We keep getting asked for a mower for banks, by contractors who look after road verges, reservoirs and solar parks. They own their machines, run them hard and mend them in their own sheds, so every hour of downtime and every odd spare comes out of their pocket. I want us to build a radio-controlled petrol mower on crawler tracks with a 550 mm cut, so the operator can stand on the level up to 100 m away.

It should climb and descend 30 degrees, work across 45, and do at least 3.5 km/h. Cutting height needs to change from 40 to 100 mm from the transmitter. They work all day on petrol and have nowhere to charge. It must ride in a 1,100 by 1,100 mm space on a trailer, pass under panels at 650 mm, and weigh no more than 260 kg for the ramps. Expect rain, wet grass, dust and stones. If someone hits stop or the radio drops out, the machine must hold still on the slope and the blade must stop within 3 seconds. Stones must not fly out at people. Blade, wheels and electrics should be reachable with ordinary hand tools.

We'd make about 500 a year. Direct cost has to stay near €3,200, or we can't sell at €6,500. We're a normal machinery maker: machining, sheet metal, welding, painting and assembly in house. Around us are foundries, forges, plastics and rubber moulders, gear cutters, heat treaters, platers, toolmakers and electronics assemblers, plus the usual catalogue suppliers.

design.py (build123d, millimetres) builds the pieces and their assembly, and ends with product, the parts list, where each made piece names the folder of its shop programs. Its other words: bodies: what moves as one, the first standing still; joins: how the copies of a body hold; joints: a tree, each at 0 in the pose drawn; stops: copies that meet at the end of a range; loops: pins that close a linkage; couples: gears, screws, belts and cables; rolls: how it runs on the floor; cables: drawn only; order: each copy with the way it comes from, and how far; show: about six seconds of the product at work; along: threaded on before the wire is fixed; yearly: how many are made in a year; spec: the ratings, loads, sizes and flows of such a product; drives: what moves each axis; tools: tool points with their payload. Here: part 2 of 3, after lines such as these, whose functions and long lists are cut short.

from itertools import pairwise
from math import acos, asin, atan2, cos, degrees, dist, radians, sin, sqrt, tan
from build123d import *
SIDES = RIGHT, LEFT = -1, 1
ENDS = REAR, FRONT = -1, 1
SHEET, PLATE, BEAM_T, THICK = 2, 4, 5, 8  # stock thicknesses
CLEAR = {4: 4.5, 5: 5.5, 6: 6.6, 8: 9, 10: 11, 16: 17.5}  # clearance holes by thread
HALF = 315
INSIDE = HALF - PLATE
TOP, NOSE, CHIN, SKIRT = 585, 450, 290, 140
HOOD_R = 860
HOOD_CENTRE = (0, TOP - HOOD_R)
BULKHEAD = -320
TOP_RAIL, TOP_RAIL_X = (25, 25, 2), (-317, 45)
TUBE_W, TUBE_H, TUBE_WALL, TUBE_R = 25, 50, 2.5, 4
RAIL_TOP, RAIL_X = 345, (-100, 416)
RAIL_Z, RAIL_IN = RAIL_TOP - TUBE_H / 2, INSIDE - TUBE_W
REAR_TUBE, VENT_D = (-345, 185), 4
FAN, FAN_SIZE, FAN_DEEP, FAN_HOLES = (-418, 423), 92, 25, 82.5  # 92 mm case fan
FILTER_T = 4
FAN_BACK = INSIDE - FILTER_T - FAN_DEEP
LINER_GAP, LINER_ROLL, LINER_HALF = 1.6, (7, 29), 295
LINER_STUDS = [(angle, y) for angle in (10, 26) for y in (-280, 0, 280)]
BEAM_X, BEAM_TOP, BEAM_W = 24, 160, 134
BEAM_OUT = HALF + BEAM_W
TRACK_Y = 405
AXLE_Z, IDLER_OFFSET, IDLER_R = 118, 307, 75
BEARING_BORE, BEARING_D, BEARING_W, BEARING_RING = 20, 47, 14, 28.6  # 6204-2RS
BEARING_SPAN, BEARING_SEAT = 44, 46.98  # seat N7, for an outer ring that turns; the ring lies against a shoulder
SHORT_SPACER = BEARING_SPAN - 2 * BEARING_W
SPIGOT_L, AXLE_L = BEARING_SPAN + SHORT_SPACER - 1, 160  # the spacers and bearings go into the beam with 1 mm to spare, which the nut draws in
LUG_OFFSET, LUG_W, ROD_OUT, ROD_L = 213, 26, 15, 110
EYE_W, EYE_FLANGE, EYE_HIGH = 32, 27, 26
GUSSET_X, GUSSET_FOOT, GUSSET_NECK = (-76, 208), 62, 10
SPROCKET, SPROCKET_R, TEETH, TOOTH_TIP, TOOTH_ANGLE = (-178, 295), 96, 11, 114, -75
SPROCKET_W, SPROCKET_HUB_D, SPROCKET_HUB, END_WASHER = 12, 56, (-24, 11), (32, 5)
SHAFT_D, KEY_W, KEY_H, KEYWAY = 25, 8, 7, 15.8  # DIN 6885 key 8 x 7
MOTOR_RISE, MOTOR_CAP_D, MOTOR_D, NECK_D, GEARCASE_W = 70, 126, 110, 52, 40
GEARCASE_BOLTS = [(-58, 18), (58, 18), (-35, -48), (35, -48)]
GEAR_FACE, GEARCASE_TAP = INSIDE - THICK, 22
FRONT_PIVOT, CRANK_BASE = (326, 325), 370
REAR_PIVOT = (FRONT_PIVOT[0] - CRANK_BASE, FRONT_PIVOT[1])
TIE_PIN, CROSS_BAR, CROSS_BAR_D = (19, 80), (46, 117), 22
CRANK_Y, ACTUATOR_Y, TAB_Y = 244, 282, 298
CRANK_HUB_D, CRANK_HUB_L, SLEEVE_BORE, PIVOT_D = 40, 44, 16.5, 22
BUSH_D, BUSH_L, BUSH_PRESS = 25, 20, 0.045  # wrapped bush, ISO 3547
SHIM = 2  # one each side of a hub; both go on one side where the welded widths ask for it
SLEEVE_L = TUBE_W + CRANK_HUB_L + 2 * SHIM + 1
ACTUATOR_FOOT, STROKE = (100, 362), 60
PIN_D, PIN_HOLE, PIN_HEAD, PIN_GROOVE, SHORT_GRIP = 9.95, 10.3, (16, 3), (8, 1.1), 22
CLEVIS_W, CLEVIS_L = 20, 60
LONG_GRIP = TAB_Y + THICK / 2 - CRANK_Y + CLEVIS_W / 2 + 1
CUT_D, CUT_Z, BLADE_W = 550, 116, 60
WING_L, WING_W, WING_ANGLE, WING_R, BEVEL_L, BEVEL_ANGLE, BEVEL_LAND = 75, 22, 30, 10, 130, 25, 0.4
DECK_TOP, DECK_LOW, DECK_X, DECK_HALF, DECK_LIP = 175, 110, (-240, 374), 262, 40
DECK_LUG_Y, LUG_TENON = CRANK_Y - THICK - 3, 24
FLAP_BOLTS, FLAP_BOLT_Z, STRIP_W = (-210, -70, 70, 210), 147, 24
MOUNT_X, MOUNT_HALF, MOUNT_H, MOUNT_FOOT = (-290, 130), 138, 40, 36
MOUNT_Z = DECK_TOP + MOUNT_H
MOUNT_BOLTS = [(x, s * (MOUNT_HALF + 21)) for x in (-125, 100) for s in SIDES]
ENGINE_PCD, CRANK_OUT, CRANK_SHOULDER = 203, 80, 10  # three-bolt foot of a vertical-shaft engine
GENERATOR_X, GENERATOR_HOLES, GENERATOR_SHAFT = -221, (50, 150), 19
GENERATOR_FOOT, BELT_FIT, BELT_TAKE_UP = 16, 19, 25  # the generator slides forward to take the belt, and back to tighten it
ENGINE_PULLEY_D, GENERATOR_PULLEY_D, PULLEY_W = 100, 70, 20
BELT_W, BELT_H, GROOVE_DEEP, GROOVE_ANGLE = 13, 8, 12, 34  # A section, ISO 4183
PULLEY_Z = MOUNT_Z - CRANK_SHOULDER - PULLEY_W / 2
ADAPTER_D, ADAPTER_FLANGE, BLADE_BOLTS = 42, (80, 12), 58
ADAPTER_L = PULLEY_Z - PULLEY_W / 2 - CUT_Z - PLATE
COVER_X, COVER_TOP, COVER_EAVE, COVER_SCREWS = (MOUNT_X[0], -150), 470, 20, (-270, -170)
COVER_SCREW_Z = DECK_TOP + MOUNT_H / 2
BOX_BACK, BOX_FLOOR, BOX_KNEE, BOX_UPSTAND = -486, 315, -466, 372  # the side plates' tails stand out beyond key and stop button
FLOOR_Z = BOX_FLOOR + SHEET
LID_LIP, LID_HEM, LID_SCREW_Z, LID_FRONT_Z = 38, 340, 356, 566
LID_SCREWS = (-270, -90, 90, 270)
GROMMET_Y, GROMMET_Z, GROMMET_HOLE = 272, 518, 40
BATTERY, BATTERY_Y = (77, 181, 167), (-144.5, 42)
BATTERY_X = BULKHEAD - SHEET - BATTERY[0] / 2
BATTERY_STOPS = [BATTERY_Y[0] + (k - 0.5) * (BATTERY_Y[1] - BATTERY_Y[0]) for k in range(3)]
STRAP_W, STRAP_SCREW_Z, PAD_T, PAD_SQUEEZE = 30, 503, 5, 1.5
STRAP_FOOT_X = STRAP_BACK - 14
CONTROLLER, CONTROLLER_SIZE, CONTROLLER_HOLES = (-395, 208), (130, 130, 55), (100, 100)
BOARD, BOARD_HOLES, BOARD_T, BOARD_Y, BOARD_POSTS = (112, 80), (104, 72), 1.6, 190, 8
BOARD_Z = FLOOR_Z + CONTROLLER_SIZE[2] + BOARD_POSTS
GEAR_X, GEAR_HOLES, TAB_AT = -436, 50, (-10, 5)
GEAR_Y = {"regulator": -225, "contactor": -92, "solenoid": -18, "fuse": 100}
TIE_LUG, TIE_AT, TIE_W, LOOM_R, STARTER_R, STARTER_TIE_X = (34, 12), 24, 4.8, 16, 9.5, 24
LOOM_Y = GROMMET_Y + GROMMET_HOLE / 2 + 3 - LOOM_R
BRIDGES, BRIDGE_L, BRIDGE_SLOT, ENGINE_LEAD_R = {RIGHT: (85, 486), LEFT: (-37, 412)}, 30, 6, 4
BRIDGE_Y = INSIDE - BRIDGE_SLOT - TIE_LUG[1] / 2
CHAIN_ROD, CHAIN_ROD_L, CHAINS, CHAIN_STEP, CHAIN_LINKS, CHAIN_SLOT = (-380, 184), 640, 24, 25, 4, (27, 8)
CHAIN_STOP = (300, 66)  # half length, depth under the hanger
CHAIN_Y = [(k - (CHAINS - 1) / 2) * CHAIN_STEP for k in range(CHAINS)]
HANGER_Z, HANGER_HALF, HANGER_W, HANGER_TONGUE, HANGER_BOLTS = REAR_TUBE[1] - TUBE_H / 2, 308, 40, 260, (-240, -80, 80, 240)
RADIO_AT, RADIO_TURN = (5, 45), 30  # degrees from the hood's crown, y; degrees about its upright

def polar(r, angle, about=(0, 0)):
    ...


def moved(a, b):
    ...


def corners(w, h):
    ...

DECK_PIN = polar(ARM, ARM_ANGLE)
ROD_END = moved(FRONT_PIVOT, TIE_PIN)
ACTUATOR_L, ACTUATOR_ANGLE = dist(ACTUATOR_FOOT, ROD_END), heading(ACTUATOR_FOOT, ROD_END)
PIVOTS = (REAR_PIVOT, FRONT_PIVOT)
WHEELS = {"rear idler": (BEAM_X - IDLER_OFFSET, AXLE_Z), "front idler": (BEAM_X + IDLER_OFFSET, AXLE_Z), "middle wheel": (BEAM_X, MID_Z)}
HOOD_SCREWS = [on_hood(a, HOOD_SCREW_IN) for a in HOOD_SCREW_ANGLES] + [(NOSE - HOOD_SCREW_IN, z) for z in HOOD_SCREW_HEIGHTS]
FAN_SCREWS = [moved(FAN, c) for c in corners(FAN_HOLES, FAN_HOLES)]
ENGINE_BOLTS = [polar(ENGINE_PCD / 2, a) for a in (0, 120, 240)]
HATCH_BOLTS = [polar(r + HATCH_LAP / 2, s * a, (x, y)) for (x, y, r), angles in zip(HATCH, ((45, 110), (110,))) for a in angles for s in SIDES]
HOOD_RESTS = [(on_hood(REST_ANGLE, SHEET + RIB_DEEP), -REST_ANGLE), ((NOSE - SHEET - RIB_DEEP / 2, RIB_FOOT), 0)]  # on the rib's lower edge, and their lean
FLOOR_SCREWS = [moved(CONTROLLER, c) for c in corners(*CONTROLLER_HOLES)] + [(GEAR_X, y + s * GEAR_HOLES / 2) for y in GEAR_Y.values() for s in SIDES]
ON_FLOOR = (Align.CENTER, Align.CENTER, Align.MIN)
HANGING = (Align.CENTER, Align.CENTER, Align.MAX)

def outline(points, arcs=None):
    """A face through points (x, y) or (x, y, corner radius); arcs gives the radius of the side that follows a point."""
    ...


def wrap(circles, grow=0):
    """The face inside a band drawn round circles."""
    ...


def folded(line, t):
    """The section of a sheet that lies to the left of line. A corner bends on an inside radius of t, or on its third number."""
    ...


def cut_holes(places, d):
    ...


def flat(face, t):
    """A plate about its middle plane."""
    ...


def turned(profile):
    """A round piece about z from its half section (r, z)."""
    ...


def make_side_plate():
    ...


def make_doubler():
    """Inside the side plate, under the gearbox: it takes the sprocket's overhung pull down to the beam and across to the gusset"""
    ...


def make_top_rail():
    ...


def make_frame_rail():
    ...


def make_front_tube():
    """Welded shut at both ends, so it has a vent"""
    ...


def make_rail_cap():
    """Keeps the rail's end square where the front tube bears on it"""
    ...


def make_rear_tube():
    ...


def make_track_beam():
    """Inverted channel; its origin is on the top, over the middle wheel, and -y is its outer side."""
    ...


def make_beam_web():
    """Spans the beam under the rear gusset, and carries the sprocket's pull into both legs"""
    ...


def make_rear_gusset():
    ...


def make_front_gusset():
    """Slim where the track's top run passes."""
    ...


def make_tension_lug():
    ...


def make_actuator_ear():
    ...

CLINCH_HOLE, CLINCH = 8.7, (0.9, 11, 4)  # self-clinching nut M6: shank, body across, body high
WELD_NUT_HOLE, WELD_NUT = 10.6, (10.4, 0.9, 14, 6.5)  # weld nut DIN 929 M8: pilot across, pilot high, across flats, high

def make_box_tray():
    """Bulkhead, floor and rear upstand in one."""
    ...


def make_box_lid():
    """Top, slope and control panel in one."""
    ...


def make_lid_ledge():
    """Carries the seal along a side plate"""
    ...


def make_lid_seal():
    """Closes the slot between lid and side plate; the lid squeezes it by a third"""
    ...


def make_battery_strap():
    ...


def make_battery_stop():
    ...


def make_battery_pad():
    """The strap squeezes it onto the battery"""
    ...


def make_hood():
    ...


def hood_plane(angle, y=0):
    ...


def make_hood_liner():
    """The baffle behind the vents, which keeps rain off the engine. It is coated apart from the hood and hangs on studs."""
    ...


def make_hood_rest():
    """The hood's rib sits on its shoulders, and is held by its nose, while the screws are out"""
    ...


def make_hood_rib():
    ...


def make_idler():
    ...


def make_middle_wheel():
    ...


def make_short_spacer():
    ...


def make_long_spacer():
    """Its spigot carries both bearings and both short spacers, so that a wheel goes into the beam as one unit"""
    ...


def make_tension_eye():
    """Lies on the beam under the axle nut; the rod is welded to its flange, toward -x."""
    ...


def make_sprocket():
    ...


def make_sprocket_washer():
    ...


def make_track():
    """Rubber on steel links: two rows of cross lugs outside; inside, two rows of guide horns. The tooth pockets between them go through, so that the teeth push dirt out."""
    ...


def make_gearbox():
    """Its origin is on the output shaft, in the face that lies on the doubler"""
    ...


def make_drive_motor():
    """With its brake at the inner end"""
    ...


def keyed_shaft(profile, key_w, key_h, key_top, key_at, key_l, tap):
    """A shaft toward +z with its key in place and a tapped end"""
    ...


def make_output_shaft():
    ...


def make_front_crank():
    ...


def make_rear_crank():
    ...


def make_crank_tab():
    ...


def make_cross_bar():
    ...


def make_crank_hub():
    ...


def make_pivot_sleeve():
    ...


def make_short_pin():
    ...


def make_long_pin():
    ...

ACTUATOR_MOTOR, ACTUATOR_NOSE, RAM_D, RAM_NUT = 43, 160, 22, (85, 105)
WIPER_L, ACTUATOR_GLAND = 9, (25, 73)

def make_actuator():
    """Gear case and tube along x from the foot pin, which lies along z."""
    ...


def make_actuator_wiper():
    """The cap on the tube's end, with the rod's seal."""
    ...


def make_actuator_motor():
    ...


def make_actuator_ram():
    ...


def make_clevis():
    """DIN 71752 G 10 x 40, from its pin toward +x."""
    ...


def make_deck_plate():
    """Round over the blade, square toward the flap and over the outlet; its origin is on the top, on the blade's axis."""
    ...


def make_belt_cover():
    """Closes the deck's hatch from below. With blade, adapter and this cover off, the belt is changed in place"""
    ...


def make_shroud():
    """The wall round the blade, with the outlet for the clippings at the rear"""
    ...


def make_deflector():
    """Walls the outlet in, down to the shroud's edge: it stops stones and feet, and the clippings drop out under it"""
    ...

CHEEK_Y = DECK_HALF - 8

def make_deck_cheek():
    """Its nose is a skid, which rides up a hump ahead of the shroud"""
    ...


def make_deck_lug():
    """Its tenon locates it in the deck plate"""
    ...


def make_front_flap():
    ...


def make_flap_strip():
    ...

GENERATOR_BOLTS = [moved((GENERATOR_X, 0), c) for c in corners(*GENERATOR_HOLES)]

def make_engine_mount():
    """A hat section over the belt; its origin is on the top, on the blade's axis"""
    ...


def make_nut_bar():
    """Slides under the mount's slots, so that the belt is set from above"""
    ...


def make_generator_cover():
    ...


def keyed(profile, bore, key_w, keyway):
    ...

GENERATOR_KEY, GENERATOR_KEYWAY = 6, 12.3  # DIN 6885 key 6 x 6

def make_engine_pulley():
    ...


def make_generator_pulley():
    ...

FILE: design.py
def adapter_profile():
    """From the face that the blade lies on."""
    bore, r, flange, high = SHAFT_D / 2, ADAPTER_D / 2, ADAPTER_FLANGE[0] / 2, ADAPTER_FLANGE[1]
    return [(bore, 0.5), (bore + 0.5, 0), (flange - 0.5, 0), (flange, 0.5), (flange, high - 0.5), (flange - 0.5, high), (r + 2, high), (r, high + 2),
            (r, ADAPTER_L - 0.5), (r - 0.5, ADAPTER_L), (bore + 0.5, ADAPTER_L), (bore, ADAPTER_L - 0.5)]


def make_blade_adapter():
    with BuildPart() as p:
        add(keyed(adapter_profile(), SHAFT_D, KEY_W, KEYWAY))
        with Locations(*[(0, s * BLADE_BOLTS / 2) for s in SIDES]):
            Hole(4)
    return p.part


BLADE_TIP = sqrt((CUT_D / 2) ** 2 - (BLADE_W / 2) ** 2)
WING_ROOT, WING_END, NOTCH_R = BLADE_W / 2 - 12, BLADE_TIP - 3, 20


def make_blade(bevelled=True):
    """A bar that turns clockwise from above, with a ground edge and a raised wing at each end"""
    w, start = BLADE_W / 2, WING_END - WING_L
    fold = (WING_ROOT + (WING_R + PLATE) * tan(radians(WING_ANGLE / 2)), 0, WING_R)
    with BuildPart() as end:
        with BuildSketch():
            add(outline([(0, -w), (BLADE_TIP, -w), (WING_END, WING_ROOT - 8), (WING_END, WING_ROOT), (start, WING_ROOT), (start - 4, WING_ROOT - 7, 5), (start - NOTCH_R, WING_ROOT - 7, 10),
                         (start - 2 * NOTCH_R, w, 10), (0, w)]))
        extrude(amount=PLATE)
        with BuildSketch(Plane.YZ.offset(start)):
            add(folded([(WING_ROOT - 2, 0), fold, polar(WING_W + 4, WING_ANGLE, fold)], PLATE))
        extrude(amount=WING_L)
        if bevelled:
            with BuildSketch(Plane.YZ.offset(BLADE_TIP - BEVEL_L)):
                Polygon((-w, BEVEL_LAND), (-w + PLATE / tan(radians(BEVEL_ANGLE)), PLATE + BEVEL_LAND), (-w, PLATE + BEVEL_LAND), align=None)
            extrude(amount=BEVEL_L, mode=Mode.SUBTRACT)
    with BuildPart() as p:
        with PolarLocations(0, 2):
            add(end.part)
        Hole(CLEAR[10] / 2)
        with Locations(*[(e * BLADE_BOLTS / 2, 0) for e in ENDS]):
            Hole(CLEAR[8] / 2)
    return p.part


def make_belt():
    pulleys = [(0, 0, ENGINE_PULLEY_D / 2), (GENERATOR_X, 0, GENERATOR_PULLEY_D / 2)]
    root = BELT_W / 2 - BELT_H * tan(radians(GROOVE_ANGLE / 2))
    with BuildPart() as p:
        for z, grow in ((-BELT_W / 2, 0), (-root, -BELT_H), (root, -BELT_H), (BELT_W / 2, 0)):
            with BuildSketch(Plane.XY.offset(z)):
                add(wrap(pulleys, grow))
        hollow = loft(ruled=True, mode=Mode.PRIVATE)
        with BuildSketch():
            add(wrap(pulleys))
        extrude(amount=BELT_W / 2, both=True)
        add(hollow, mode=Mode.SUBTRACT)
    return p.part


# ---------------------------------------------------------------- engine and generator, from the mount's top

def block(x, y, z, r):
    """A box between pairs of coordinates, with all edges rounded."""
    with BuildPart() as p:
        with Locations((sum(x) / 2, sum(y) / 2, sum(z) / 2)):
            Box(x[1] - x[0], y[1] - y[0], z[1] - z[0])
        fillet(p.edges(), r)
    return p.part


SHROUD_FOOT, SHROUD_TOP, ENGINE_TOP = 170, 245, 288
COWL = [(0, 0, 128), (185, 0, 66)]


def make_engine_block():
    with BuildPart() as p:
        add(turned([(0, 0), (116, 0), (116, 26, 4), (98, 34), (98, SHROUD_FOOT), (0, SHROUD_FOOT)]))
        add(block((60, 235), (-42, 42), (55, 150), 8))
        with BuildSketch(Plane.YZ.offset(112)):
            with Locations((0, 103)):
                RectangleRounded(120, 124, 14)
        fin = extrude(amount=3, mode=Mode.PRIVATE)
        with Locations(*[(10 * k, 0) for k in range(9)]):
            add(fin)
        add(block((205, 240), (-60, 60), (48, 158), 6))
        add(block((230, 268), (-42, 42), (62, 146), 14))
        Hole(17.55, 60)
        with Locations(*ENGINE_BOLTS):
            Hole(5, 22)
    return p.part


def make_engine_cowl():
    """Fan cowl with the slotted recoil starter on top."""
    with BuildPart() as p:
        for z, grow in ((SHROUD_FOOT, 0), (SHROUD_TOP - 22, 0), (SHROUD_TOP - 6, -5), (SHROUD_TOP, -14)):
            with BuildSketch(Plane.XY.offset(z)):
                add(wrap(COWL, grow))
        loft(ruled=True)
        add(turned([(0, SHROUD_TOP - 5), (112, SHROUD_TOP - 5), (108, ENGINE_TOP, 14), (0, ENGINE_TOP)]))
        with BuildSketch(Plane.XY.offset(ENGINE_TOP)):
            with PolarLocations(0, 18):
                add(wrap([(44, 0, 3), (88, 22, 7)]))
        extrude(amount=-14, mode=Mode.SUBTRACT)
        add(block((40, 70), (-150, -108), (SHROUD_TOP + 8, SHROUD_TOP + 24), 6))
        add(block((50, 60), (-115, -80), (SHROUD_TOP + 11, SHROUD_TOP + 21), 3))
        add(block((15, 95), (-162, -144), (SHROUD_TOP + 6, SHROUD_TOP + 26), 7))
    return p.part


def make_fuel_tank():
    with BuildPart() as p:
        add(block((-136, -30), (-145, 145), (120, 232), 22))
        with Locations((-96, -116, 226)):
            add(turned([(0, 0), (20, 0), (20, 14), (27, 14), (27, 36, 5), (0, 36)]))
        with Locations((0, 0, SHROUD_FOOT)):
            Cylinder(COWL[0][2], 200, align=ON_FLOOR, mode=Mode.SUBTRACT)
        Cylinder(98, 2 * SHROUD_FOOT, mode=Mode.SUBTRACT)
    return p.part


def make_air_filter():
    with BuildPart() as p:
        add(block((128, 262), (-190, -118), (100, 212), 16))
        add(block((262, 312), (-186, -122), (104, 196), 12))
        add(block((240, 290), (-180, -128), (110, 190), 6))
        with Locations(Plane.XZ.offset(60) * Pos(222, 120)):
            Cylinder(15, 70, align=ON_FLOOR)
    return p.part


def make_carburettor():
    with BuildPart() as p:
        add(block((-26, 14), (-176, -136), (222, 256), 5))
        with Locations((-2, -158, 186)):
            add(turned([(0, 0), (19, 0, 8), (19, 38), (0, 38)]))
        with Locations((-2, -140, 155)):
            Box(20, 40, 20)
        with Locations((-2, -158, 145)):
            Cylinder(10, 45, align=ON_FLOOR)
        with Locations((-2, -112, 155)):
            Box(20, 32, 20)
        Cylinder(98, 2 * SHROUD_FOOT, mode=Mode.SUBTRACT)
    return p.part


def make_silencer():
    with BuildPart() as p:
        add(block((120, 270), (85, 165), (55, 165), 18))
        with Locations(Plane.XZ.offset(-60) * Pos(222, 105)):
            Cylinder(14, 40, align=HANGING)
        with Locations(Plane((250, 130, 85), z_dir=(1, 0, -1))):
            Cylinder(13, 48, align=ON_FLOOR)
            with Locations((0, 0, 48)):
                Hole(11, 20)
    return p.part


STARTER_AT = (30, 130)


def make_starter_motor():
    with BuildPart() as p:
        with Locations((*STARTER_AT, 0)):
            add(turned([(0, 55), (30, 55, 6), (30, SHROUD_FOOT), (0, SHROUD_FOOT)]))
    return p.part


BRAKE_AT, BRAKE_R, BRAKE_FOOT = (70, -108), 18, 100


def make_blade_brake():
    """Release solenoid and lever case of the engine's flywheel brake. With no current a spring applies the pad, and the lever earths the magneto"""
    with BuildPart() as p:
        with Locations((*BRAKE_AT, 0)):
            add(turned([(0, BRAKE_FOOT), (BRAKE_R, BRAKE_FOOT, 3), (BRAKE_R, SHROUD_FOOT - 15), (0, SHROUD_FOOT - 15)]))
        with BuildSketch(Plane.XY.offset(SHROUD_FOOT)):
            add(wrap([(*BRAKE_AT, BRAKE_R + 3), (BRAKE_AT[0] + 24, BRAKE_AT[1] + 34, 12)]))
        extrude(amount=-15)
    return p.part


def make_crankshaft():
    r = SHAFT_D / 2 - 0.01
    return keyed_shaft([(0, -60), (17.5, -60), (17.5, CRANK_SHOULDER), (r, CRANK_SHOULDER), (r, CRANK_OUT - 1), (r - 1, CRANK_OUT), (0, CRANK_OUT)],
                       KEY_W, KEY_H, KEYWAY - 0.3, (CRANK_SHOULDER + CRANK_OUT) / 2, 63, 10)


GENERATOR_H, ROTOR_R, ROTOR_Z = 140, 34, (40, 100)


def make_generator():
    with BuildPart() as p:
        with BuildSketch():
            RectangleRounded(GENERATOR_HOLES[0] + 30, GENERATOR_HOLES[1] + 30, 12)
            Circle(65)
        extrude(amount=GENERATOR_FOOT)
        add(turned([(0, 0), (62, 0), (62, GENERATOR_H, 12), (0, GENERATOR_H)]))
        with Locations((0, 0, 72)):
            with PolarLocations(62, 16):
                Box(10, 4, 90)
        add(turned([(0, 0), (12.55, 0), (12.55, ROTOR_Z[0] - 0.1), (ROTOR_R + 0.5, ROTOR_Z[0] - 0.1), (ROTOR_R + 0.5, ROTOR_Z[1] + 0.1), (0, ROTOR_Z[1] + 0.1)]), mode=Mode.SUBTRACT)
        with Locations(*corners(*GENERATOR_HOLES)):
            Hole(CLEAR[8] / 2)
    return p.part


GENERATOR_END = CRANK_SHOULDER + PULLEY_W - 1


def make_generator_rotor():
    r, (low, high) = GENERATOR_SHAFT / 2 - 0.01, ROTOR_Z
    return keyed_shaft([(0, -high), (ROTOR_R, -high), (ROTOR_R, -low), (12.5, -low), (12.5, CRANK_SHOULDER), (r, CRANK_SHOULDER), (r, GENERATOR_END), (0, GENERATOR_END)],
                       GENERATOR_KEY, GENERATOR_KEY, GENERATOR_KEYWAY - 0.3, (CRANK_SHOULDER + GENERATOR_END) / 2, 16, 6)


# ---------------------------------------------------------------- electrics

BATTERY_POSTS = [(-24, s * 76) for s in SIDES]


def make_battery():
    with BuildPart() as p:
        Box(*BATTERY, align=ON_FLOOR)
        fillet(p.edges(), 3)
        with Locations(*[(*at, BATTERY[2]) for at in BATTERY_POSTS]):
            Cylinder(7, 5, align=ON_FLOOR)
    return p.part


BOARD_SCREWS = [moved((CONTROLLER[0], BOARD_Y), c) for c in corners(*BOARD_HOLES)]


def make_controller():
    """Its terminal block is at the rear; its lid carries posts for the relay board"""
    length, width, high = CONTROLLER_SIZE
    posts = [(x - CONTROLLER[0], y - CONTROLLER[1], high + BOARD_POSTS) for x, y in BOARD_SCREWS]
    with BuildPart() as p:
        Box(length, width, high, align=ON_FLOOR)
        fillet(p.edges().filter_by(Axis.Z), 5)
        with Locations((-length / 2 - 8, 0, 30)):
            Box(16, 116, 20)
        with Locations((36, 42, high)):
            Box(40, 40, 4, align=ON_FLOOR)
            with Locations((0, 0, 4)):
                with GridLocations(6, 1, 6, 1):
                    Box(3, 32, 6, mode=Mode.SUBTRACT)
        with Locations(*posts):
            Cylinder(3.2, BOARD_POSTS, align=HANGING)
            Hole(1.5, BOARD_POSTS)
        with Locations(*corners(*CONTROLLER_HOLES)):
            Hole(2.5, 12)
    return p.part


def make_relay_board():
    with BuildPart() as p:
        with BuildSketch():
            Rectangle(*BOARD)
            add(cut_holes(corners(*BOARD_HOLES), 3.2), mode=Mode.SUBTRACT)
        extrude(amount=BOARD_T)
    return p.part


RECEIVER_AT = (CONTROLLER[0] - 28, CONTROLLER[1] + 44, FLOOR_Z + CONTROLLER_SIZE[2])


def make_receiver():
    with BuildPart() as p:
        Box(48, 26, 14, align=ON_FLOOR)
        fillet(p.edges().filter_by(Axis.Z), 3)
        with Locations((-15, 0, 14)):
            Box(9, 21, 8, mode=Mode.SUBTRACT)
    return p.part


def switchgear(body, high):
    """A unit on a foot with two M5 holes; on top are two studs, and two tabs for its thin leads"""
    with BuildPart() as p:
        with BuildSketch():
            RectangleRounded(30, GEAR_HOLES + 16, 6)
        extrude(amount=12)
        add(body)
        with Locations(*[(0, s * 12, high) for s in SIDES]):
            Cylinder(5, 8, align=ON_FLOOR)
        with Locations(*[(TAB_AT[0], s * TAB_AT[1], high) for s in SIDES]):
            Box(0.8, 6.3, 8, align=ON_FLOOR)
        with Locations(*[(0, s * GEAR_HOLES / 2) for s in SIDES]):
            Hole(2.5, 11.5)
    return p.part


GEAR_H = {"regulator": 45, "contactor": 58, "solenoid": 50, "fuse": 28}


def make_regulator():
    with BuildPart() as p:
        Box(50, 90, GEAR_H["regulator"], align=ON_FLOOR)
        with Locations(*[(0, s * y, GEAR_H["regulator"]) for s in SIDES for y in (24, 31, 38)]):
            Box(50, 4, 40, mode=Mode.SUBTRACT)
    return switchgear(p.part, GEAR_H["regulator"])


def make_contactor():
    return switchgear(turned([(0, 0), (20, 0), (20, GEAR_H["contactor"], 2), (0, GEAR_H["contactor"])]), GEAR_H["contactor"])


def make_starter_solenoid():
    high = GEAR_H["solenoid"]
    return switchgear(turned([(0, 0), (17, 0), (17, high - 16), (22, high - 16), (22, high, 3), (0, high)]), high)


def make_fuse_holder():
    return switchgear(block((-15, 15), (-22, 22), (0, GEAR_H["fuse"]), 3), GEAR_H["fuse"])


PANEL_DEEP = 34


def panel_device(head):
    """An M22 barrel behind the panel and a head (r, z) in front of it"""
    return turned([(0, -PANEL_DEEP), (9.5, -PANEL_DEEP), (9.5, -16), (11, -16), (11, 0), *head])


def make_stop_button():
    return panel_device([(14, 0), (14, 5), (9, 5), (9, 11), (19, 11), (19, 20, 7), (0, 20)])


def make_key_switch():
    with BuildPart() as p:
        add(panel_device([(14, 0), (14, 6, 2), (0, 6)]))
        add(block((-10, 10), (-1.5, 1.5), (4, 20), 1))
    return p.part


def make_voltmeter():
    return panel_device([(15, 0), (15, 8, 2), (0, 8)])


def make_charging_socket():
    return panel_device([(14, 0), (14, 3), (10, 3), (10, 10), (8, 10), (8, 2), (0, 2)])


def make_aerial():
    return panel_device([(21, 0), (21, 12, 8), (0, 12)])


def make_tie_lug():
    """Its head keeps the cable tie on"""
    length, half = TIE_LUG[0], TIE_LUG[1] / 2
    neck = TIE_AT + TIE_W / 2 + 0.3
    side = [(0, -half), (neck, -half), (neck, -half - 4, 1), (length, -half - 4, 3)]
    return flat(outline(side + [(x, -y, *r) for x, y, *r in side[::-1]]), PLATE)


def make_tie_bridge():
    """It is welded on by its two feet, and the cable tie goes through the slot between them"""
    half, foot = TIE_LUG[1] / 2, BRIDGE_Y - INSIDE
    side = [(BRIDGE_SLOT / 2, -half), (BRIDGE_SLOT / 2, foot), (BRIDGE_L / 2, foot), (BRIDGE_L / 2, half, 5)]
    return flat(outline(side + [(-x, y, *r) for x, y, *r in side[::-1]]), PLATE)


def make_cable_tie(r):
    """Round its lug or bridge and a bundle of radius r"""
    half, bundle = TIE_LUG[1] / 2, (0, PLATE / 2 + r, r)
    over = [bundle] if r > half else [(half, PLATE / 2, 0), bundle, (-half, PLATE / 2, 0)]
    held = [(-half, -PLATE / 2, 0), (half, -PLATE / 2, 0), *over]
    with BuildPart() as p:
        with BuildSketch(Plane.YZ.offset(TIE_AT)):
            add(wrap(held, 1.3))
            with Locations((0, -PLATE / 2 - 3)):
                RectangleRounded(7, 5, 1)
            add(wrap(held, 0.03), mode=Mode.SUBTRACT)
        extrude(amount=TIE_W / 2, both=True)
    return p.part


def make_fan():
    with BuildPart() as p:
        with BuildSketch():
            RectangleRounded(FAN_SIZE, FAN_SIZE, 5)
            Circle(FAN_SIZE / 2 - 2, mode=Mode.SUBTRACT)
            add(cut_holes(corners(FAN_HOLES, FAN_HOLES), CLEAR[4]), mode=Mode.SUBTRACT)
        extrude(amount=FAN_DEEP)
        with Locations((0, 0, FAN_DEEP)):
            Cylinder(17, FAN_DEEP - 2, align=HANGING)
            with PolarLocations(30, 4, 45):
                Box(30, 4, 2, align=HANGING)
        with Locations((0, 0, 12)):
            with PolarLocations(26, 7):
                Box(28, 22, 1.2, rotation=(40, 0, 0))
    return p.part


def make_fan_filter():
    with BuildPart() as p:
        with BuildSketch():
            RectangleRounded(FAN_SIZE, FAN_SIZE, 5)
            Circle(FAN_SIZE / 2 - 2, mode=Mode.SUBTRACT)
            add(cut_holes(corners(FAN_HOLES, FAN_HOLES), CLEAR[4]), mode=Mode.SUBTRACT)
        extrude(amount=FILTER_T)
        with Locations((0, 0, FILTER_T / 2)):
            with PolarLocations(0, 4, 0, 180):
                Box(FAN_SIZE - 2, 1.5, 1)
    return p.part


def make_grommet():
    r = GROMMET_HOLE / 2
    return turned([(r - 4, -SHEET - 4), (r - 0.5, -SHEET - 4), (r + 1.2, -SHEET - 1), (r + 1.2, -SHEET), (r, -SHEET), (r, 0), (r + 3, 0), (r + 3, 3, 2), (r - 4, 3)])


def make_chain_hanger():
    """A slot for each chain keeps them spaced on a slope, and two ears hold their rod. Its origin is on the top, under the rod"""
    rod, bolts = CHAIN_ROD[1] - HANGER_Z, REAR_TUBE[0] - CHAIN_ROD[0]
    with BuildPart() as p:
        with BuildSketch(Plane.YZ):
            add(folded([(-HANGER_HALF, rod + 14), (-HANGER_HALF, -PLATE), (HANGER_HALF, -PLATE), (HANGER_HALF, rod + 14)], PLATE))
        extrude(amount=HANGER_W / 2, both=True)
        fillet(p.edges().filter_by(Axis.Y).group_by(Axis.Z)[-1], 8)
        with BuildSketch():
            add(outline([(0, -HANGER_TONGUE), (bolts + 12, -HANGER_TONGUE, 5), (bolts + 12, HANGER_TONGUE, 5), (0, HANGER_TONGUE)]))
        extrude(amount=-PLATE)
        with BuildSketch():
            with Locations(*[(0, y) for y in CHAIN_Y]):
                SlotOverall(*CHAIN_SLOT)
            add(cut_holes([(bolts, y) for y in HANGER_BOLTS], CLEAR[8]))
        extrude(amount=-PLATE, mode=Mode.SUBTRACT)
        with Locations(Plane.XZ * Pos(0, rod)):
            Hole(CLEAR[8] / 2)
    return p.part


def make_chain_stop():
    """Welded under the hanger, ahead of the chains, it keeps them off the blade"""
    half, deep = CHAIN_STOP
    return flat(outline([(-half, -deep, 8), (half, -deep, 8), (half, 0), (-half, 0)]), PLATE)


def make_chain():
    """Links that hang from the rod's axis, which lies along z"""
    wire, bend, step = 6, 9, 42
    straight = step + wire - 2 * bend - 0.6
    with BuildPart() as link:
        with BuildSketch(mode=Mode.PRIVATE) as eye:
            SlotCenterToCenter(straight, 2 * bend, rotation=90)
        path = eye.wire()
        with BuildSketch(Plane(path @ 0, z_dir=path % 0)):
            RegularPolygon(wire / 2, 6, major_radius=False)
        sweep(path=path)
    with BuildPart() as p:
        for k in range(CHAIN_LINKS):
            with Locations(Location((0, -1.3 - straight / 2 - k * step, 0), (0, 90 * (k % 2), 0))):
                add(link.part)
    return p.part


# ---------------------------------------------------------------- transmitter: x across, y up, z toward the operator

RADIO_FRONT, GIMBALS, GIMBAL_D = 29, [(s * 50, 92) for s in SIDES], 52
RADIO_SCREEN, RADIO_PANELS = (0, 25, 92, 42), [[(s * 27, 125), (s * 76, 123), (s * 72, 136), (s * 24, 148)] for s in SIDES]
RADIO_PLACE = hood_plane(*RADIO_AT).location * Rot(0, 0, RADIO_TURN) * Rot(90, 0, 0)


def make_transmitter():
    half = [(62, -4, 8), (78, 14, 14), (77, 56, 60), (83, 88, 80), (82, 142, 16), (30, 160, 30)]
    with BuildPart() as p:
        with BuildSketch() as case:
            add(outline(half + [(-x, y, r) for x, y, r in half[::-1]]))
        extrude(amount=RADIO_FRONT, both=True)
        fillet(p.faces().filter_by(Plane.XY).edges(), 5)
        with BuildSketch():  # seam between the case's halves
            Rectangle(200, 320)
            offset(case.sketch, -0.6, mode=Mode.SUBTRACT)
        extrude(amount=0.8, mode=Mode.SUBTRACT)
        with Locations((0, 146, RADIO_FRONT)):  # speaker slots
            with GridLocations(5, 1, 7, 1):
                Box(2, 7, 3, mode=Mode.SUBTRACT)
        with Locations(Plane.YZ * Pos(78, RADIO_FRONT + 1)):  # eye for the neck strap
            Torus(3.5, 1.2)
        with BuildSketch(Plane.XY.offset(-19)):  # carrying handle
            add(outline([(-48, 140), (48, 140), (42, 172, 12), (-42, 172, 12)]))
            add(outline([(-40, 140), (40, 140), (35, 166, 6), (-35, 166, 6)]), mode=Mode.SUBTRACT)
        extrude(amount=8)
        add(block((-26, 26), (150, 172), (-10, 16), 6))
        add(block((-19, 19), (161, 180), (14, 24), 1.5), mode=Mode.SUBTRACT)  # window over the aerial
        with Locations(*[Plane((s * 72, 140, 0), z_dir=(s * 0.3, 1, 0)) for s in SIDES]):
            Cylinder(2, 24, align=ON_FLOOR)
        with Locations(RADIO_PLACE.inverse() * upright(HOOD_CENTRE, 0)):  # its base sits on the hood
            Cylinder(HOOD_R, 2 * HALF, mode=Mode.SUBTRACT)
    return p.part


def make_gimbal():
    return turned([(0, 0), (GIMBAL_D / 2, 0), (GIMBAL_D / 2, 4, 1), (21, 4), (19, 1), (9, 1), (3, 7), (2, 7), (2, 18), (4, 18), (4, 31, 1), (0, 31)])


def make_display():
    x, y, w, h = RADIO_SCREEN
    with BuildPart() as p:
        with BuildSketch():
            RectangleRounded(w, h, 4)
        extrude(amount=2)
        with Locations((0, 0, 2)):
            Box(58, 33, 2, mode=Mode.SUBTRACT)
            with GridLocations(76, 12, 2, 3):
                Cylinder(4, 2, align=ON_FLOOR)
    return p.part


def make_switch_panel():
    """The dark fascia with the shoulder switches, two knobs and the power slide."""
    with BuildPart() as p:
        with BuildSketch():
            for panel in RADIO_PANELS:
                add(outline([(*corner, 2) for corner in panel]))
            add(outline([(-16, 83, 14), (16, 83, 14), (18, 126), (-18, 126)]))
            with Locations((0, 125.5)):
                Rectangle(60, 1)
            with Locations(*[(s * 11, 132) for s in SIDES]):
                Circle(7)
        extrude(amount=1.5)
        with Locations(*[(s * 11, 132) for s in SIDES]):
            Cylinder(6, 12, align=ON_FLOOR)
        with Locations(*[(s * x, y) for s in SIDES for x, y in ((42, 135), (62, 131))]):
            Cylinder(2, 16, align=ON_FLOOR)
        with Locations((0, 103)):
            Box(12, 16, 5, align=ON_FLOOR)
    return p.part


# ---------------------------------------------------------------- standard parts

HEXAGON = {4: (7, 2.8, 3.2), 5: (8, 3.5, 4.7), 6: (10, 4, 5.2), 8: (13, 5.3, 6.8), 10: (16, 6.4, 8.4), 16: (24, 10, 14.8)}  # across flats, head, nut
NUT_10 = HEXAGON[10][2]


def hexagon(flats, high):
    r, edge = flats / 2, flats * 0.06
    with BuildPart() as p:
        with BuildSketch():
            RegularPolygon(r, 6, major_radius=False)
        extrude(amount=high)
        add(turned([(0, 0), (r - 0.1, 0), (r * 1.2, edge * 1.3), (r * 1.2, high - edge * 1.3), (r - 0.1, high), (0, high)]), mode=Mode.INTERSECT)
    return p.part


def shank(d, length):
    return turned([(0, 0), (d / 2, 0), (d / 2, 0.6 - length), (d / 2 - 0.6, -length), (0, -length)])


def make_bolt(d, length):
    with BuildPart() as p:
        add(hexagon(*HEXAGON[d][:2]))
        add(shank(d, length))
    return p.part


def make_screw(d, length, head, high, socket):
    with BuildPart() as p:
        with BuildSketch(Plane.XZ):
            add(outline([(0, 0), (head / 2, 0), (head / 2, high / 5), (head / 5, high), (0, high)], {2: -head / 2}))
        revolve()
        add(shank(d, length))
        with BuildSketch(Plane.XY.offset(high)):
            RegularPolygon(socket / 2, 6, major_radius=False)
        extrude(amount=-0.6 * high, mode=Mode.SUBTRACT)
    return p.part


def make_nut(d, flats=None, high=None, collar=False):
    flats, high = flats or HEXAGON[d][0], high or HEXAGON[d][2]
    with BuildPart() as p:
        add(hexagon(flats, high))
        if collar:
            with Locations((0, 0, high)):
                Cone(0.47 * flats, 0.4 * flats, max(0.3 * d, 5 - high), align=ON_FLOOR)
        Hole(d / 2)
    return p.part


def make_ring(bore, d, high):
    return turned([(bore / 2, 0), (d / 2, 0), (d / 2, high), (bore / 2, high)])


def make_rod(d, length):
    return turned([(0, 0), (d / 2, 0), (d / 2, -length), (0, -length)])


def make_clinch_nut():
    deep, across, high = CLINCH
    return turned([(3, -deep), (CLINCH_HOLE / 2, -deep), (CLINCH_HOLE / 2, 0), (across / 2, 0), (across / 2, high), (3, high)])


def make_weld_nut():
    pilot, deep, flats, high = WELD_NUT
    with BuildPart() as p:
        add(hexagon(flats, high - deep))
        Cylinder(pilot / 2, deep, align=HANGING)
        Hole(4)
    return p.part


def make_weld_stud():
    return turned([(0, 0), (3.25, 0), (3.25, 0.8), (2.5, 0.8), (2.5, 12), (0, 12)])


def make_clip():
    with BuildPart() as p:
        with BuildSketch():
            Circle(8)
            Circle(PIN_GROOVE[0] / 2, mode=Mode.SUBTRACT)
            Rectangle(8, 6.8, align=(Align.MIN, Align.CENTER), mode=Mode.SUBTRACT)
        extrude(amount=1)
    return p.part


# ---------------------------------------------------------------- places

def upright(at, y):
    """A plate that stands along the machine: its x forward, its y up."""
    return Location((at[0], y, at[1]), (90, 0, 0))


def outward(s, at, y):
    """On side s, y from the middle: its z points away from the middle, its y up."""
    return Plane((at[0], s * y, at[1]), x_dir=(-s, 0, 0), z_dir=(0, s, 0)).location


def inward(s, at, y):
    return outward(-s, at, -y)


def lengthwise(e, x, y, z):
    """Its z points to the front or the rear, its y up."""
    return Plane((x, y, z), x_dir=(0, e, 0), z_dir=(e, 0, 0)).location


def under_hood(at, depth):
    return hood_plane(*at).location * Location((0, 0, -depth), (180, 0, 0))


def downward(at, z):
    return Location((*at, z), (180, 0, 0))


BEAM_FACES = ((HALF, -1), (BEAM_OUT, 1))  # y of each leg's bare face, and the way that it looks
TENSIONERS = [(s, e, y, out) for s in SIDES for e in ENDS for y, out in BEAM_FACES]
AXLES = [(s, name, at) for s in SIDES for name, at in WHEELS.items()]
CRANKS = [(s, at) for at in PIVOTS for s in SIDES]
WASHER_16, WASHER_10, WASHER_8, WASHER_BIG = 3, 2, 1.6, 2.5
HUB_IN = RAIL_IN - SHIM - 0.5 - CRANK_HUB_L
TIE_ROD_L = CRANK_BASE - 2 * CLEVIS_L + 32
SHORT_PINS = ([(s, moved(at, DECK_PIN), DECK_LUG_Y - THICK / 2) for s, at in CRANKS] + [(s, moved(REAR_PIVOT, TIE_PIN), CRANK_Y - CLEVIS_W / 2) for s in SIDES]
              + [(s, ACTUATOR_FOOT, ACTUATOR_Y - CLEVIS_W / 2) for s in SIDES])
FAN_PLACES = [inward(RIGHT, FAN, FAN_BACK + FAN_DEEP), outward(LEFT, FAN, FAN_BACK)]  # air comes in on the right and leaves on the left
TIE_PLACES = [*[Plane((BULKHEAD - SHEET, s * (LOOM_Y + LOOM_R + PLATE / 2), GROMMET_Z), x_dir=(-1, 0, 0), z_dir=(0, -s, 0)).location for s in SIDES],
              Plane((STARTER_TIE_X, RAIL_IN + TUBE_R + PLATE / 2, RAIL_TOP - TUBE_H), x_dir=(0, 0, -1), z_dir=(0, -1, 0)).location]
BRIDGE_PLACES = {s: Location((x, s * BRIDGE_Y, z), (0, 0, 90 + 90 * s)) for s, (x, z) in BRIDGES.items()}


def on_rod(s, e, y, out, offset):
    """On a tension rod, offset from the beam's middle, looking to the beam's end."""
    return lengthwise(e, BEAM_X + e * offset, s * (y + out * ROD_OUT), AXLE_Z)


def actuator_place(s):
    return upright(ACTUATOR_FOOT, s * ACTUATOR_Y) * Rot(0, 0, ACTUATOR_ANGLE)


def sprocket_turn(s):
    return Rot(0, 0, TOOTH_ANGLE if s == RIGHT else 180 - TOOTH_ANGLE)


if __name__ == "__main__":
    side_plate, top_rail, frame_rail, track_beam = make_side_plate(), make_top_rail(), make_frame_rail(), make_track_beam()
    rear_gusset, front_gusset, tension_lug, actuator_ear = make_rear_gusset(), make_front_gusset(), make_tension_lug(), make_actuator_ear()

    hood_rib, strap, pad, battery, fan, grommet, chain = make_hood_rib(), make_battery_strap(), make_battery_pad(), make_battery(), make_fan(), make_grommet(), make_chain()
    track, sprocket, gearbox, drive_motor, output_shaft = make_track(), make_sprocket(), make_gearbox(), make_drive_motor(), make_output_shaft()
    idler, middle_wheel, axle, short_spacer, long_spacer, eye = make_idler(), make_middle_wheel(), make_bolt(16, AXLE_L), make_short_spacer(), make_long_spacer(), make_tension_eye()
    front_crank, rear_crank, crank_tab, crank_hub, sleeve = make_front_crank(), make_rear_crank(), make_crank_tab(), make_crank_hub(), make_pivot_sleeve()
    actuator, actuator_motor, ram, clevis, short_pin, long_pin = make_actuator(), make_actuator_motor(), make_actuator_ram(), make_clevis(), make_short_pin(), make_long_pin()
    battery_stop, cheek, deck_lug, gimbal, clip, clinch_nut = make_battery_stop(), make_deck_cheek(), make_deck_lug(), make_gimbal(), make_clip(), make_clinch_nut()
    inner_ring, outer_ring = make_ring(BEARING_BORE, BEARING_RING, BEARING_W), make_ring(BEARING_RING + 0.1, BEARING_D, BEARING_W)
    bush, washer_16, washer_10 = make_ring(PIVOT_D, BUSH_D + BUSH_PRESS, BUSH_L), make_ring(17, 30, WASHER_16), make_ring(10.5, 20, WASHER_10)
    nut_16, lock_nut_16, nut_10, lock_nut_10 = make_nut(16), make_nut(16, collar=True), make_nut(10), make_nut(10, collar=True)
    lock_nut_6, lock_nut_5, lock_nut_4, panel_nut = make_nut(6, collar=True), make_nut(5, collar=True), make_nut(4, collar=True), make_nut(22, 26, 5)
    rail_cap, beam_web, tie_lug, nut_bar, loom_tie = make_rail_cap(), make_beam_web(), make_tie_lug(), make_nut_bar(), make_cable_tie(LOOM_R)
    tie_bridge, lead_tie, on_bridge = make_tie_bridge(), make_cable_tie(STARTER_R), Pos(-TIE_AT, 0, 0)
    doubler, hood_rest, lid_ledge, lid_seal, fan_filter, wiper = make_doubler(), make_hood_rest(), make_lid_ledge(), make_lid_seal(), make_fan_filter(), make_actuator_wiper()
    shim, hanger_bolt, lock_nut_8 = make_ring(PIVOT_D + 0.1, 32, SHIM), make_bolt(8, 70), make_nut(8, collar=True)
    hood_nut, weld_stud, washer_8 = make_weld_nut(), make_weld_stud(), make_ring(8.4, 16, WASHER_8)
    drive_bolt, lid_screw = make_bolt(8, 16), make_screw(6, 10, 10.5, 3.3, 4)
    tension_rod, tie_rod, pivot_bolt = make_rod(10, ROD_L), make_rod(10, TIE_ROD_L), make_bolt(16, 110)
    bolt_10, bolt_8, bolt_6, flap_bolt, bolt_5 = make_bolt(10, 25), make_bolt(8, 30), make_bolt(6, 12), make_bolt(6, 20), make_bolt(5, 12)
    engine_bolt, hood_screw, box_screw = make_bolt(10, 20), make_screw(8, 16, 14, 4.4, 5), make_screw(6, 12, 10.5, 3.3, 4)
    fan_screw, board_screw = make_screw(4, 40, 7.6, 2.2, 2.5), make_screw(3, 6, 5.7, 1.65, 2)
    sprocket_washer, engine, radio, on_crank = make_sprocket_washer(), Location((0, 0, MOUNT_Z)), RADIO_PLACE * Pos(0, 0, RADIO_FRONT), Rot(0, 0, 90)
    assembly = Compound(children=[
        *[upright((0, 0), s * (HALF - PLATE / 2)) * side_plate for s in SIDES],  # Side plate
        *[Location((TOP_RAIL_X[0], s * (INSIDE - TOP_RAIL[0] / 2), TOP - 1 - TOP_RAIL[1] / 2)) * top_rail for s in SIDES],  # Top rail
        *[Location((RAIL_X[0], s * (INSIDE - TUBE_W / 2), RAIL_Z)) * frame_rail for s in SIDES],  # Frame rail
        Location((RAIL_X[1] - TUBE_W / 2, -RAIL_IN, RAIL_Z), (0, 0, 90)) * make_front_tube(),  # Front tube-1
        Location((REAR_TUBE[0], -INSIDE, REAR_TUBE[1]), (0, 0, 90)) * make_rear_tube(),  # Rear tube-1
        *[Location((BEAM_X, s * TRACK_Y, BEAM_TOP), (0, 0, 90 + 90 * s)) * track_beam for s in SIDES],  # Track beam
        *[lengthwise(FRONT, RAIL_X[1] + PLATE / 2, s * (INSIDE - TUBE_W / 2), RAIL_Z) * rail_cap for s in SIDES],  # Rail cap
        *[lengthwise(s, GUSSET_X[0], s * (HALF + BEAM_W / 2), BEAM_TOP - BEAM_T) * beam_web for s in SIDES],  # Beam web
        *[upright((0, 0), s * (INSIDE - THICK / 2)) * doubler for s in SIDES],  # Doubler
        *[upright(at, s * (INSIDE - THICK / 2)) * Rot(0, 0, lean) * hood_rest for s in SIDES for at, lean in HOOD_RESTS],  # Hood rest
        *[upright((0, 0), s * (INSIDE - THICK / 2)) * lid_ledge for s in SIDES],  # Lid ledge
        *[upright((0, 0), s * (INSIDE - THICK / 2)) * lid_seal for s in SIDES],  # Lid seal
        *[place * tie_lug for place in TIE_PLACES],  # Tie lug
        *[BRIDGE_PLACES[s] * tie_bridge for s in SIDES],  # Tie bridge
        *[lengthwise(s, GUSSET_X[0], s * HALF, BEAM_TOP) * rear_gusset for s in SIDES],  # Rear gusset
        *[lengthwise(s, GUSSET_X[1], s * HALF, BEAM_TOP) * front_gusset for s in SIDES],  # Front gusset
        *[lengthwise(s * out, BEAM_X + e * LUG_OFFSET, s * y, AXLE_Z) * tension_lug for s, e, y, out in TENSIONERS],  # Tension lug
        *[upright(ACTUATOR_FOOT, s * ACTUATOR_Y) * actuator_ear for s in SIDES],  # Actuator ear
        Location((0, 0, 0)) * make_box_tray(),  # Box tray-1
        *[upright((BATTERY_X, FLOOR_Z), y) * battery_stop for y in BATTERY_STOPS],  # Battery stop
        Location((0, 0, 0)) * make_box_lid(),  # Box lid-1
        *[place * clinch_nut for place in [lengthwise(REAR, BULKHEAD - SHEET, 0, LID_FRONT_Z)] + [lengthwise(FRONT, BOX_BACK + 2 * SHEET, y, LID_SCREW_Z) for y in LID_SCREWS]],  # Clinch nut
        *[place * lid_screw for place in [lengthwise(FRONT, BULKHEAD + SHEET, 0, LID_FRONT_Z)] + [lengthwise(REAR, BOX_BACK, y, LID_SCREW_Z) for y in LID_SCREWS]],  # Lid screw
        Location((0, 0, 0)) * make_hood(),  # Hood-1
        Location((0, 0, 0)) * make_hood_liner(),  # Hood liner-1
        *[upright((0, 0), s * (INSIDE - PLATE / 2)) * hood_rib for s in SIDES],  # Hood rib
        *[inward(s, at, INSIDE - PLATE) * hood_nut for s in SIDES for at in HOOD_SCREWS],  # Hood nut
        *[under_hood(at, SHEET) * weld_stud for at in LINER_STUDS],  # Liner stud
        *[under_hood(at, SHEET) * washer_8 for at in LINER_STUDS],  # Liner spacer
        *[under_hood(at, 2 * SHEET + LINER_GAP) * lock_nut_5 for at in LINER_STUDS],  # Liner nut
        *[outward(s, at, HALF) * hood_screw for s in SIDES for at in HOOD_SCREWS],  # Hood screw

        *[upright((0, 0), s * TRACK_Y) * track for s in SIDES],  # Track
        *[outward(s, SPROCKET, GEAR_FACE) * gearbox for s in SIDES],  # Gearbox
        *[inward(s, moved(SPROCKET, (0, MOTOR_RISE)), GEAR_FACE - GEARCASE_W) * drive_motor for s in SIDES],  # Drive motor
        *[outward(s, SPROCKET, GEAR_FACE) * sprocket_turn(s) * output_shaft for s in SIDES],  # Output shaft
        *[outward(s, moved(SPROCKET, at), HALF) * bolt_8 for s in SIDES for at in GEARCASE_BOLTS],  # Gearbox bolt
        *[outward(s, SPROCKET, TRACK_Y) * sprocket_turn(s) * sprocket for s in SIDES],  # Sprocket
        *[outward(s, SPROCKET, TRACK_Y + SPROCKET_HUB[1]) * sprocket_washer for s in SIDES],  # Sprocket washer
        *[outward(s, SPROCKET, TRACK_Y + SPROCKET_HUB[1] + END_WASHER[1]) * bolt_10 for s in SIDES],  # Sprocket bolt
        *[outward(s, at, TRACK_Y) * idler for s, name, at in AXLES if "idler" in name],  # Idler
        *[outward(s, WHEELS["middle wheel"], TRACK_Y) * middle_wheel for s in SIDES],  # Middle wheel
        *[outward(s, at, y) * inner_ring for s, _, at in AXLES for y in (TRACK_Y - BEARING_SPAN / 2, TRACK_Y + SHORT_SPACER / 2)],  # Bearing inner ring
        *[outward(s, at, y) * outer_ring for s, _, at in AXLES for y in (TRACK_Y - BEARING_SPAN / 2, TRACK_Y + SHORT_SPACER / 2)],  # Bearing outer ring
        *[outward(s, at, y) * short_spacer for s, _, at in AXLES for y in (TRACK_Y - SHORT_SPACER / 2, TRACK_Y + BEARING_SPAN / 2)],  # Short spacer
        *[outward(s, at, HALF + BEAM_T) * long_spacer for s, _, at in AXLES],  # Long spacer
        *[inward(s, at, HALF - (PLATE if "idler" in name else WASHER_16)) * axle for s, name, at in AXLES],  # Axle
        *[outward(s, at, BEAM_OUT + (PLATE if "idler" in name else WASHER_16)) * nut_16 for s, name, at in AXLES],  # Axle nut
        *[outward(s * out, WHEELS["middle wheel"], out * y) * washer_16 for s in SIDES for y, out in BEAM_FACES],  # Axle washer
        *[Plane((BEAM_X + e * IDLER_OFFSET, s * y, AXLE_Z), x_dir=(e, 0, 0), z_dir=(0, s * out, 0)).location * eye for s, e, y, out in TENSIONERS],  # Tension eye
        *[on_rod(*t, IDLER_OFFSET - EYE_FLANGE) * tension_rod for t in TENSIONERS],  # Tension rod
        *[on_rod(*t, LUG_OFFSET + THICK / 2) * nut_10 for t in TENSIONERS],  # Tension nut
        *[on_rod(*t, LUG_OFFSET - THICK / 2 - NUT_10) * nut_10 for t in TENSIONERS],  # Tension lock nut

        *[upright(REAR_PIVOT, s * CRANK_Y) * rear_crank for s in SIDES],  # Rear crank
        *[upright(FRONT_PIVOT, s * CRANK_Y) * front_crank for s in SIDES],  # Front crank
        *[upright(FRONT_PIVOT, s * TAB_Y) * crank_tab for s in SIDES],  # Crank tab
        upright(moved(FRONT_PIVOT, CROSS_BAR), 0) * make_cross_bar(),  # Cross bar-1
        *[outward(s, at, HUB_IN) * crank_hub for s, at in CRANKS],  # Crank hub
        *[outward(s, at, HUB_IN) * bush for s, at in CRANKS],  # Bush
        *[inward(s, at, INSIDE) * sleeve for s, at in CRANKS],  # Pivot sleeve
        *[outward(s, at, y) * shim for s, at in CRANKS for y in (INSIDE - SLEEVE_L, RAIL_IN - SHIM)],  # Shim
        *[outward(s, at, HALF) * pivot_bolt for s, at in CRANKS],  # Pivot bolt
        *[inward(s, at, INSIDE - SLEEVE_L) * washer_16 for s, at in CRANKS],  # Pivot washer
        *[inward(s, at, INSIDE - SLEEVE_L - WASHER_16) * lock_nut_16 for s, at in CRANKS],  # Pivot nut
        *[actuator_place(s) * actuator for s in SIDES],  # Actuator
        *[actuator_place(s) * Location((44, ACTUATOR_MOTOR, 0), (0, 90, 0)) * actuator_motor for s in SIDES],  # Actuator motor
        *[actuator_place(s) * Location((ACTUATOR_NOSE - WIPER_L, 0, 0), (0, 90, 0)) * wiper for s in SIDES],  # Actuator wiper
        *[actuator_place(s) * ram for s in SIDES],  # Actuator ram
        *[lengthwise(FRONT, ROD_END[0] - (CRANK_BASE - TIE_ROD_L) / 2, s * CRANK_Y, ROD_END[1]) * tie_rod for s in SIDES],  # Tie rod
        *[upright(moved(at, TIE_PIN), s * CRANK_Y) * Rot(0, 0, 90 + 90 * e) * clevis for s in SIDES for e, at in zip(ENDS, PIVOTS)],  # Clevis
        *[lengthwise(-e, at[0] + TIE_PIN[0] - e * CLEVIS_L, s * CRANK_Y, ROD_END[1]) * nut_10 for s in SIDES for e, at in zip(ENDS, PIVOTS)],  # Clevis nut
        *[outward(s, at, y) * short_pin for s, at, y in SHORT_PINS],  # Short pin
        *[outward(s, ROD_END, CRANK_Y - CLEVIS_W / 2) * long_pin for s in SIDES],  # Long pin
        *[outward(s, at, y + SHORT_GRIP + 0.05) * Rot(0, 0, -90) * clip for s, at, y in SHORT_PINS],  # Clip
        *[outward(s, ROD_END, CRANK_Y - CLEVIS_W / 2 + LONG_GRIP + 0.05) * Rot(0, 0, -90) * clip for s in SIDES],  # Clip
        *[outward(s, moved(at, DECK_PIN), y) * washer_10 for s, at in CRANKS for y in (DECK_LUG_Y + THICK / 2, CRANK_Y + THICK / 2 + 0.25)],  # Pin washer

        Location((0, 0, DECK_TOP)) * make_deck_plate(),  # Deck plate-1
        Location((0, 0, DECK_LOW)) * make_shroud(),  # Shroud-1
        Location((0, 0, DECK_LOW)) * make_deflector(),  # Deflector-1
        *[upright((0, 0), s * CHEEK_Y) * cheek for s in SIDES],  # Deck cheek
        *[upright(moved(at, DECK_PIN), s * DECK_LUG_Y) * deck_lug for s, at in CRANKS],  # Deck lug
        lengthwise(FRONT, DECK_X[1] - 1.5 * PLATE, 0, FLAP_BOLT_Z) * make_front_flap(),  # Front flap-1
        lengthwise(FRONT, DECK_X[1] - 2.5 * PLATE, 0, FLAP_BOLT_Z) * make_flap_strip(),  # Flap strip-1
        *[lengthwise(FRONT, DECK_X[1], y, FLAP_BOLT_Z) * flap_bolt for y in FLAP_BOLTS],  # Flap bolt
        *[lengthwise(REAR, DECK_X[1] - 3 * PLATE, y, FLAP_BOLT_Z) * lock_nut_6 for y in FLAP_BOLTS],  # Flap nut
        engine * make_engine_mount(),  # Engine mount-1
        *[Location((*at, DECK_TOP + PLATE)) * bolt_10 for at in MOUNT_BOLTS],  # Mount bolt
        *[downward(at, DECK_TOP - PLATE) * lock_nut_10 for at in MOUNT_BOLTS],  # Mount nut
        engine * make_engine_block(),  # Engine block-1
        engine * make_engine_cowl(),  # Engine cowl-1
        engine * make_fuel_tank(),  # Fuel tank-1
        engine * make_air_filter(),  # Air filter-1
        engine * make_carburettor(),  # Carburettor-1
        engine * make_silencer(),  # Silencer-1
        engine * make_starter_motor(),  # Starter motor-1
        engine * make_blade_brake(),  # Blade brake-1
        *[downward(at, MOUNT_Z - PLATE) * engine_bolt for at in ENGINE_BOLTS],  # Engine bolt
        on_crank * downward((0, 0), MOUNT_Z) * make_crankshaft(),  # Crankshaft-1
        on_crank * Location((0, 0, PULLEY_Z)) * make_engine_pulley(),  # Engine pulley-1
        on_crank * Location((0, 0, CUT_Z + PLATE)) * make_blade_adapter(),  # Blade adapter-1
        Location((0, 0, CUT_Z)) * make_blade(),  # Blade-1
        downward((0, 0), CUT_Z) * make_ring(10.5, 30, WASHER_BIG),  # Blade washer-1
        downward((0, 0), CUT_Z - WASHER_BIG) * make_bolt(10, 45),  # Blade bolt-1
        *[downward((e * BLADE_BOLTS / 2, 0), CUT_Z) * drive_bolt for e in ENDS],  # Drive bolt
        Location((GENERATOR_X, 0, MOUNT_Z)) * make_generator(),  # Generator-1
        downward((GENERATOR_X, 0), MOUNT_Z) * make_generator_rotor(),  # Generator rotor-1
        *[Location((GENERATOR_X, s * GENERATOR_HOLES[1] / 2, MOUNT_Z - PLATE - THICK / 2)) * nut_bar for s in SIDES],  # Nut bar
        *[Location((*at, MOUNT_Z + GENERATOR_FOOT)) * washer_8 for at in GENERATOR_BOLTS],  # Generator washer
        *[Location((*at, MOUNT_Z + GENERATOR_FOOT + WASHER_8)) * bolt_8 for at in GENERATOR_BOLTS],  # Generator bolt
        Location((GENERATOR_X, 0, PULLEY_Z)) * make_generator_pulley(),  # Generator pulley-1
        downward((GENERATOR_X, 0), PULLEY_Z - PULLEY_W / 2) * make_ring(6.4, 25, 2),  # Pulley washer-1
        downward((GENERATOR_X, 0), PULLEY_Z - PULLEY_W / 2 - 2) * make_bolt(6, 16),  # Pulley bolt-1
        Location((0, 0, PULLEY_Z)) * make_belt(),  # Belt-1
        Location((0, 0, 0)) * make_generator_cover(),  # Generator cover-1
        *[outward(s, (x, COVER_SCREW_Z), MOUNT_HALF + SHEET) * bolt_6 for s in SIDES for x in COVER_SCREWS],  # Cover bolt
        *[inward(s, (x, COVER_SCREW_Z), MOUNT_HALF - PLATE) * clinch_nut for s in SIDES for x in COVER_SCREWS],  # Cover nut
        Location((0, 0, DECK_TOP - PLATE - SHEET / 2)) * make_belt_cover(),  # Belt cover-1
        *[downward(at, DECK_TOP - PLATE - SHEET) * bolt_6 for at in HATCH_BOLTS],  # Hatch bolt
        *[Location((*at, DECK_TOP)) * clinch_nut for at in HATCH_BOLTS],  # Hatch nut

        *[place * fan for place in FAN_PLACES],  # Fan
        *[inward(s, FAN, INSIDE) * fan_filter for s in SIDES],  # Fan filter
        *[outward(s, at, HALF) * fan_screw for s in SIDES for at in FAN_SCREWS],  # Fan screw
        *[inward(s, at, FAN_BACK) * lock_nut_4 for s in SIDES for at in FAN_SCREWS],  # Fan nut
        *[lengthwise(FRONT, BULKHEAD, s * GROMMET_Y, GROMMET_Z) * grommet for s in SIDES],  # Grommet
        *[place * loom_tie for place in TIE_PLACES[:2]],  # Loom tie
        *[place * lead_tie for place in (TIE_PLACES[2], BRIDGE_PLACES[LEFT] * on_bridge)],  # Lead tie
        BRIDGE_PLACES[RIGHT] * on_bridge * make_cable_tie(ENGINE_LEAD_R),  # Engine lead tie-1
        *[Location((BATTERY_X, y, FLOOR_Z)) * battery for y in BATTERY_Y],  # Battery
        *[Location((BATTERY_X, y, FLOOR_Z + BATTERY[2] - PAD_SQUEEZE)) * pad for y in BATTERY_Y],  # Battery pad
        *[Location((0, y, 0)) * strap for y in BATTERY_Y],  # Battery strap
        *[place * box_screw for y in BATTERY_Y for place in (lengthwise(FRONT, BULKHEAD, y, STRAP_SCREW_Z), downward((STRAP_FOOT_X, y), BOX_FLOOR))],  # Strap screw
        *[place * lock_nut_6 for y in BATTERY_Y for place in (lengthwise(REAR, BULKHEAD - 2 * SHEET, y, STRAP_SCREW_Z), Location((STRAP_FOOT_X, y, FLOOR_Z + SHEET)))],  # Strap nut
        Location((*CONTROLLER, FLOOR_Z)) * make_controller(),  # Controller-1
        Location((CONTROLLER[0], BOARD_Y, BOARD_Z)) * make_relay_board(),  # Relay board-1
        *[Location((*at, BOARD_Z + BOARD_T)) * board_screw for at in BOARD_SCREWS],  # Board screw
        Location(RECEIVER_AT) * make_receiver(),  # Receiver-1
        Location((GEAR_X, GEAR_Y["regulator"], FLOOR_Z)) * make_regulator(),  # Regulator-1
        Location((GEAR_X, GEAR_Y["contactor"], FLOOR_Z)) * make_contactor(),  # Contactor-1
        Location((GEAR_X, GEAR_Y["solenoid"], FLOOR_Z)) * make_starter_solenoid(),  # Starter solenoid-1
        Location((GEAR_X, GEAR_Y["fuse"], FLOOR_Z)) * make_fuse_holder(),  # Fuse holder-1
        *[downward(at, BOX_FLOOR) * bolt_5 for at in FLOOR_SCREWS],  # Floor bolt
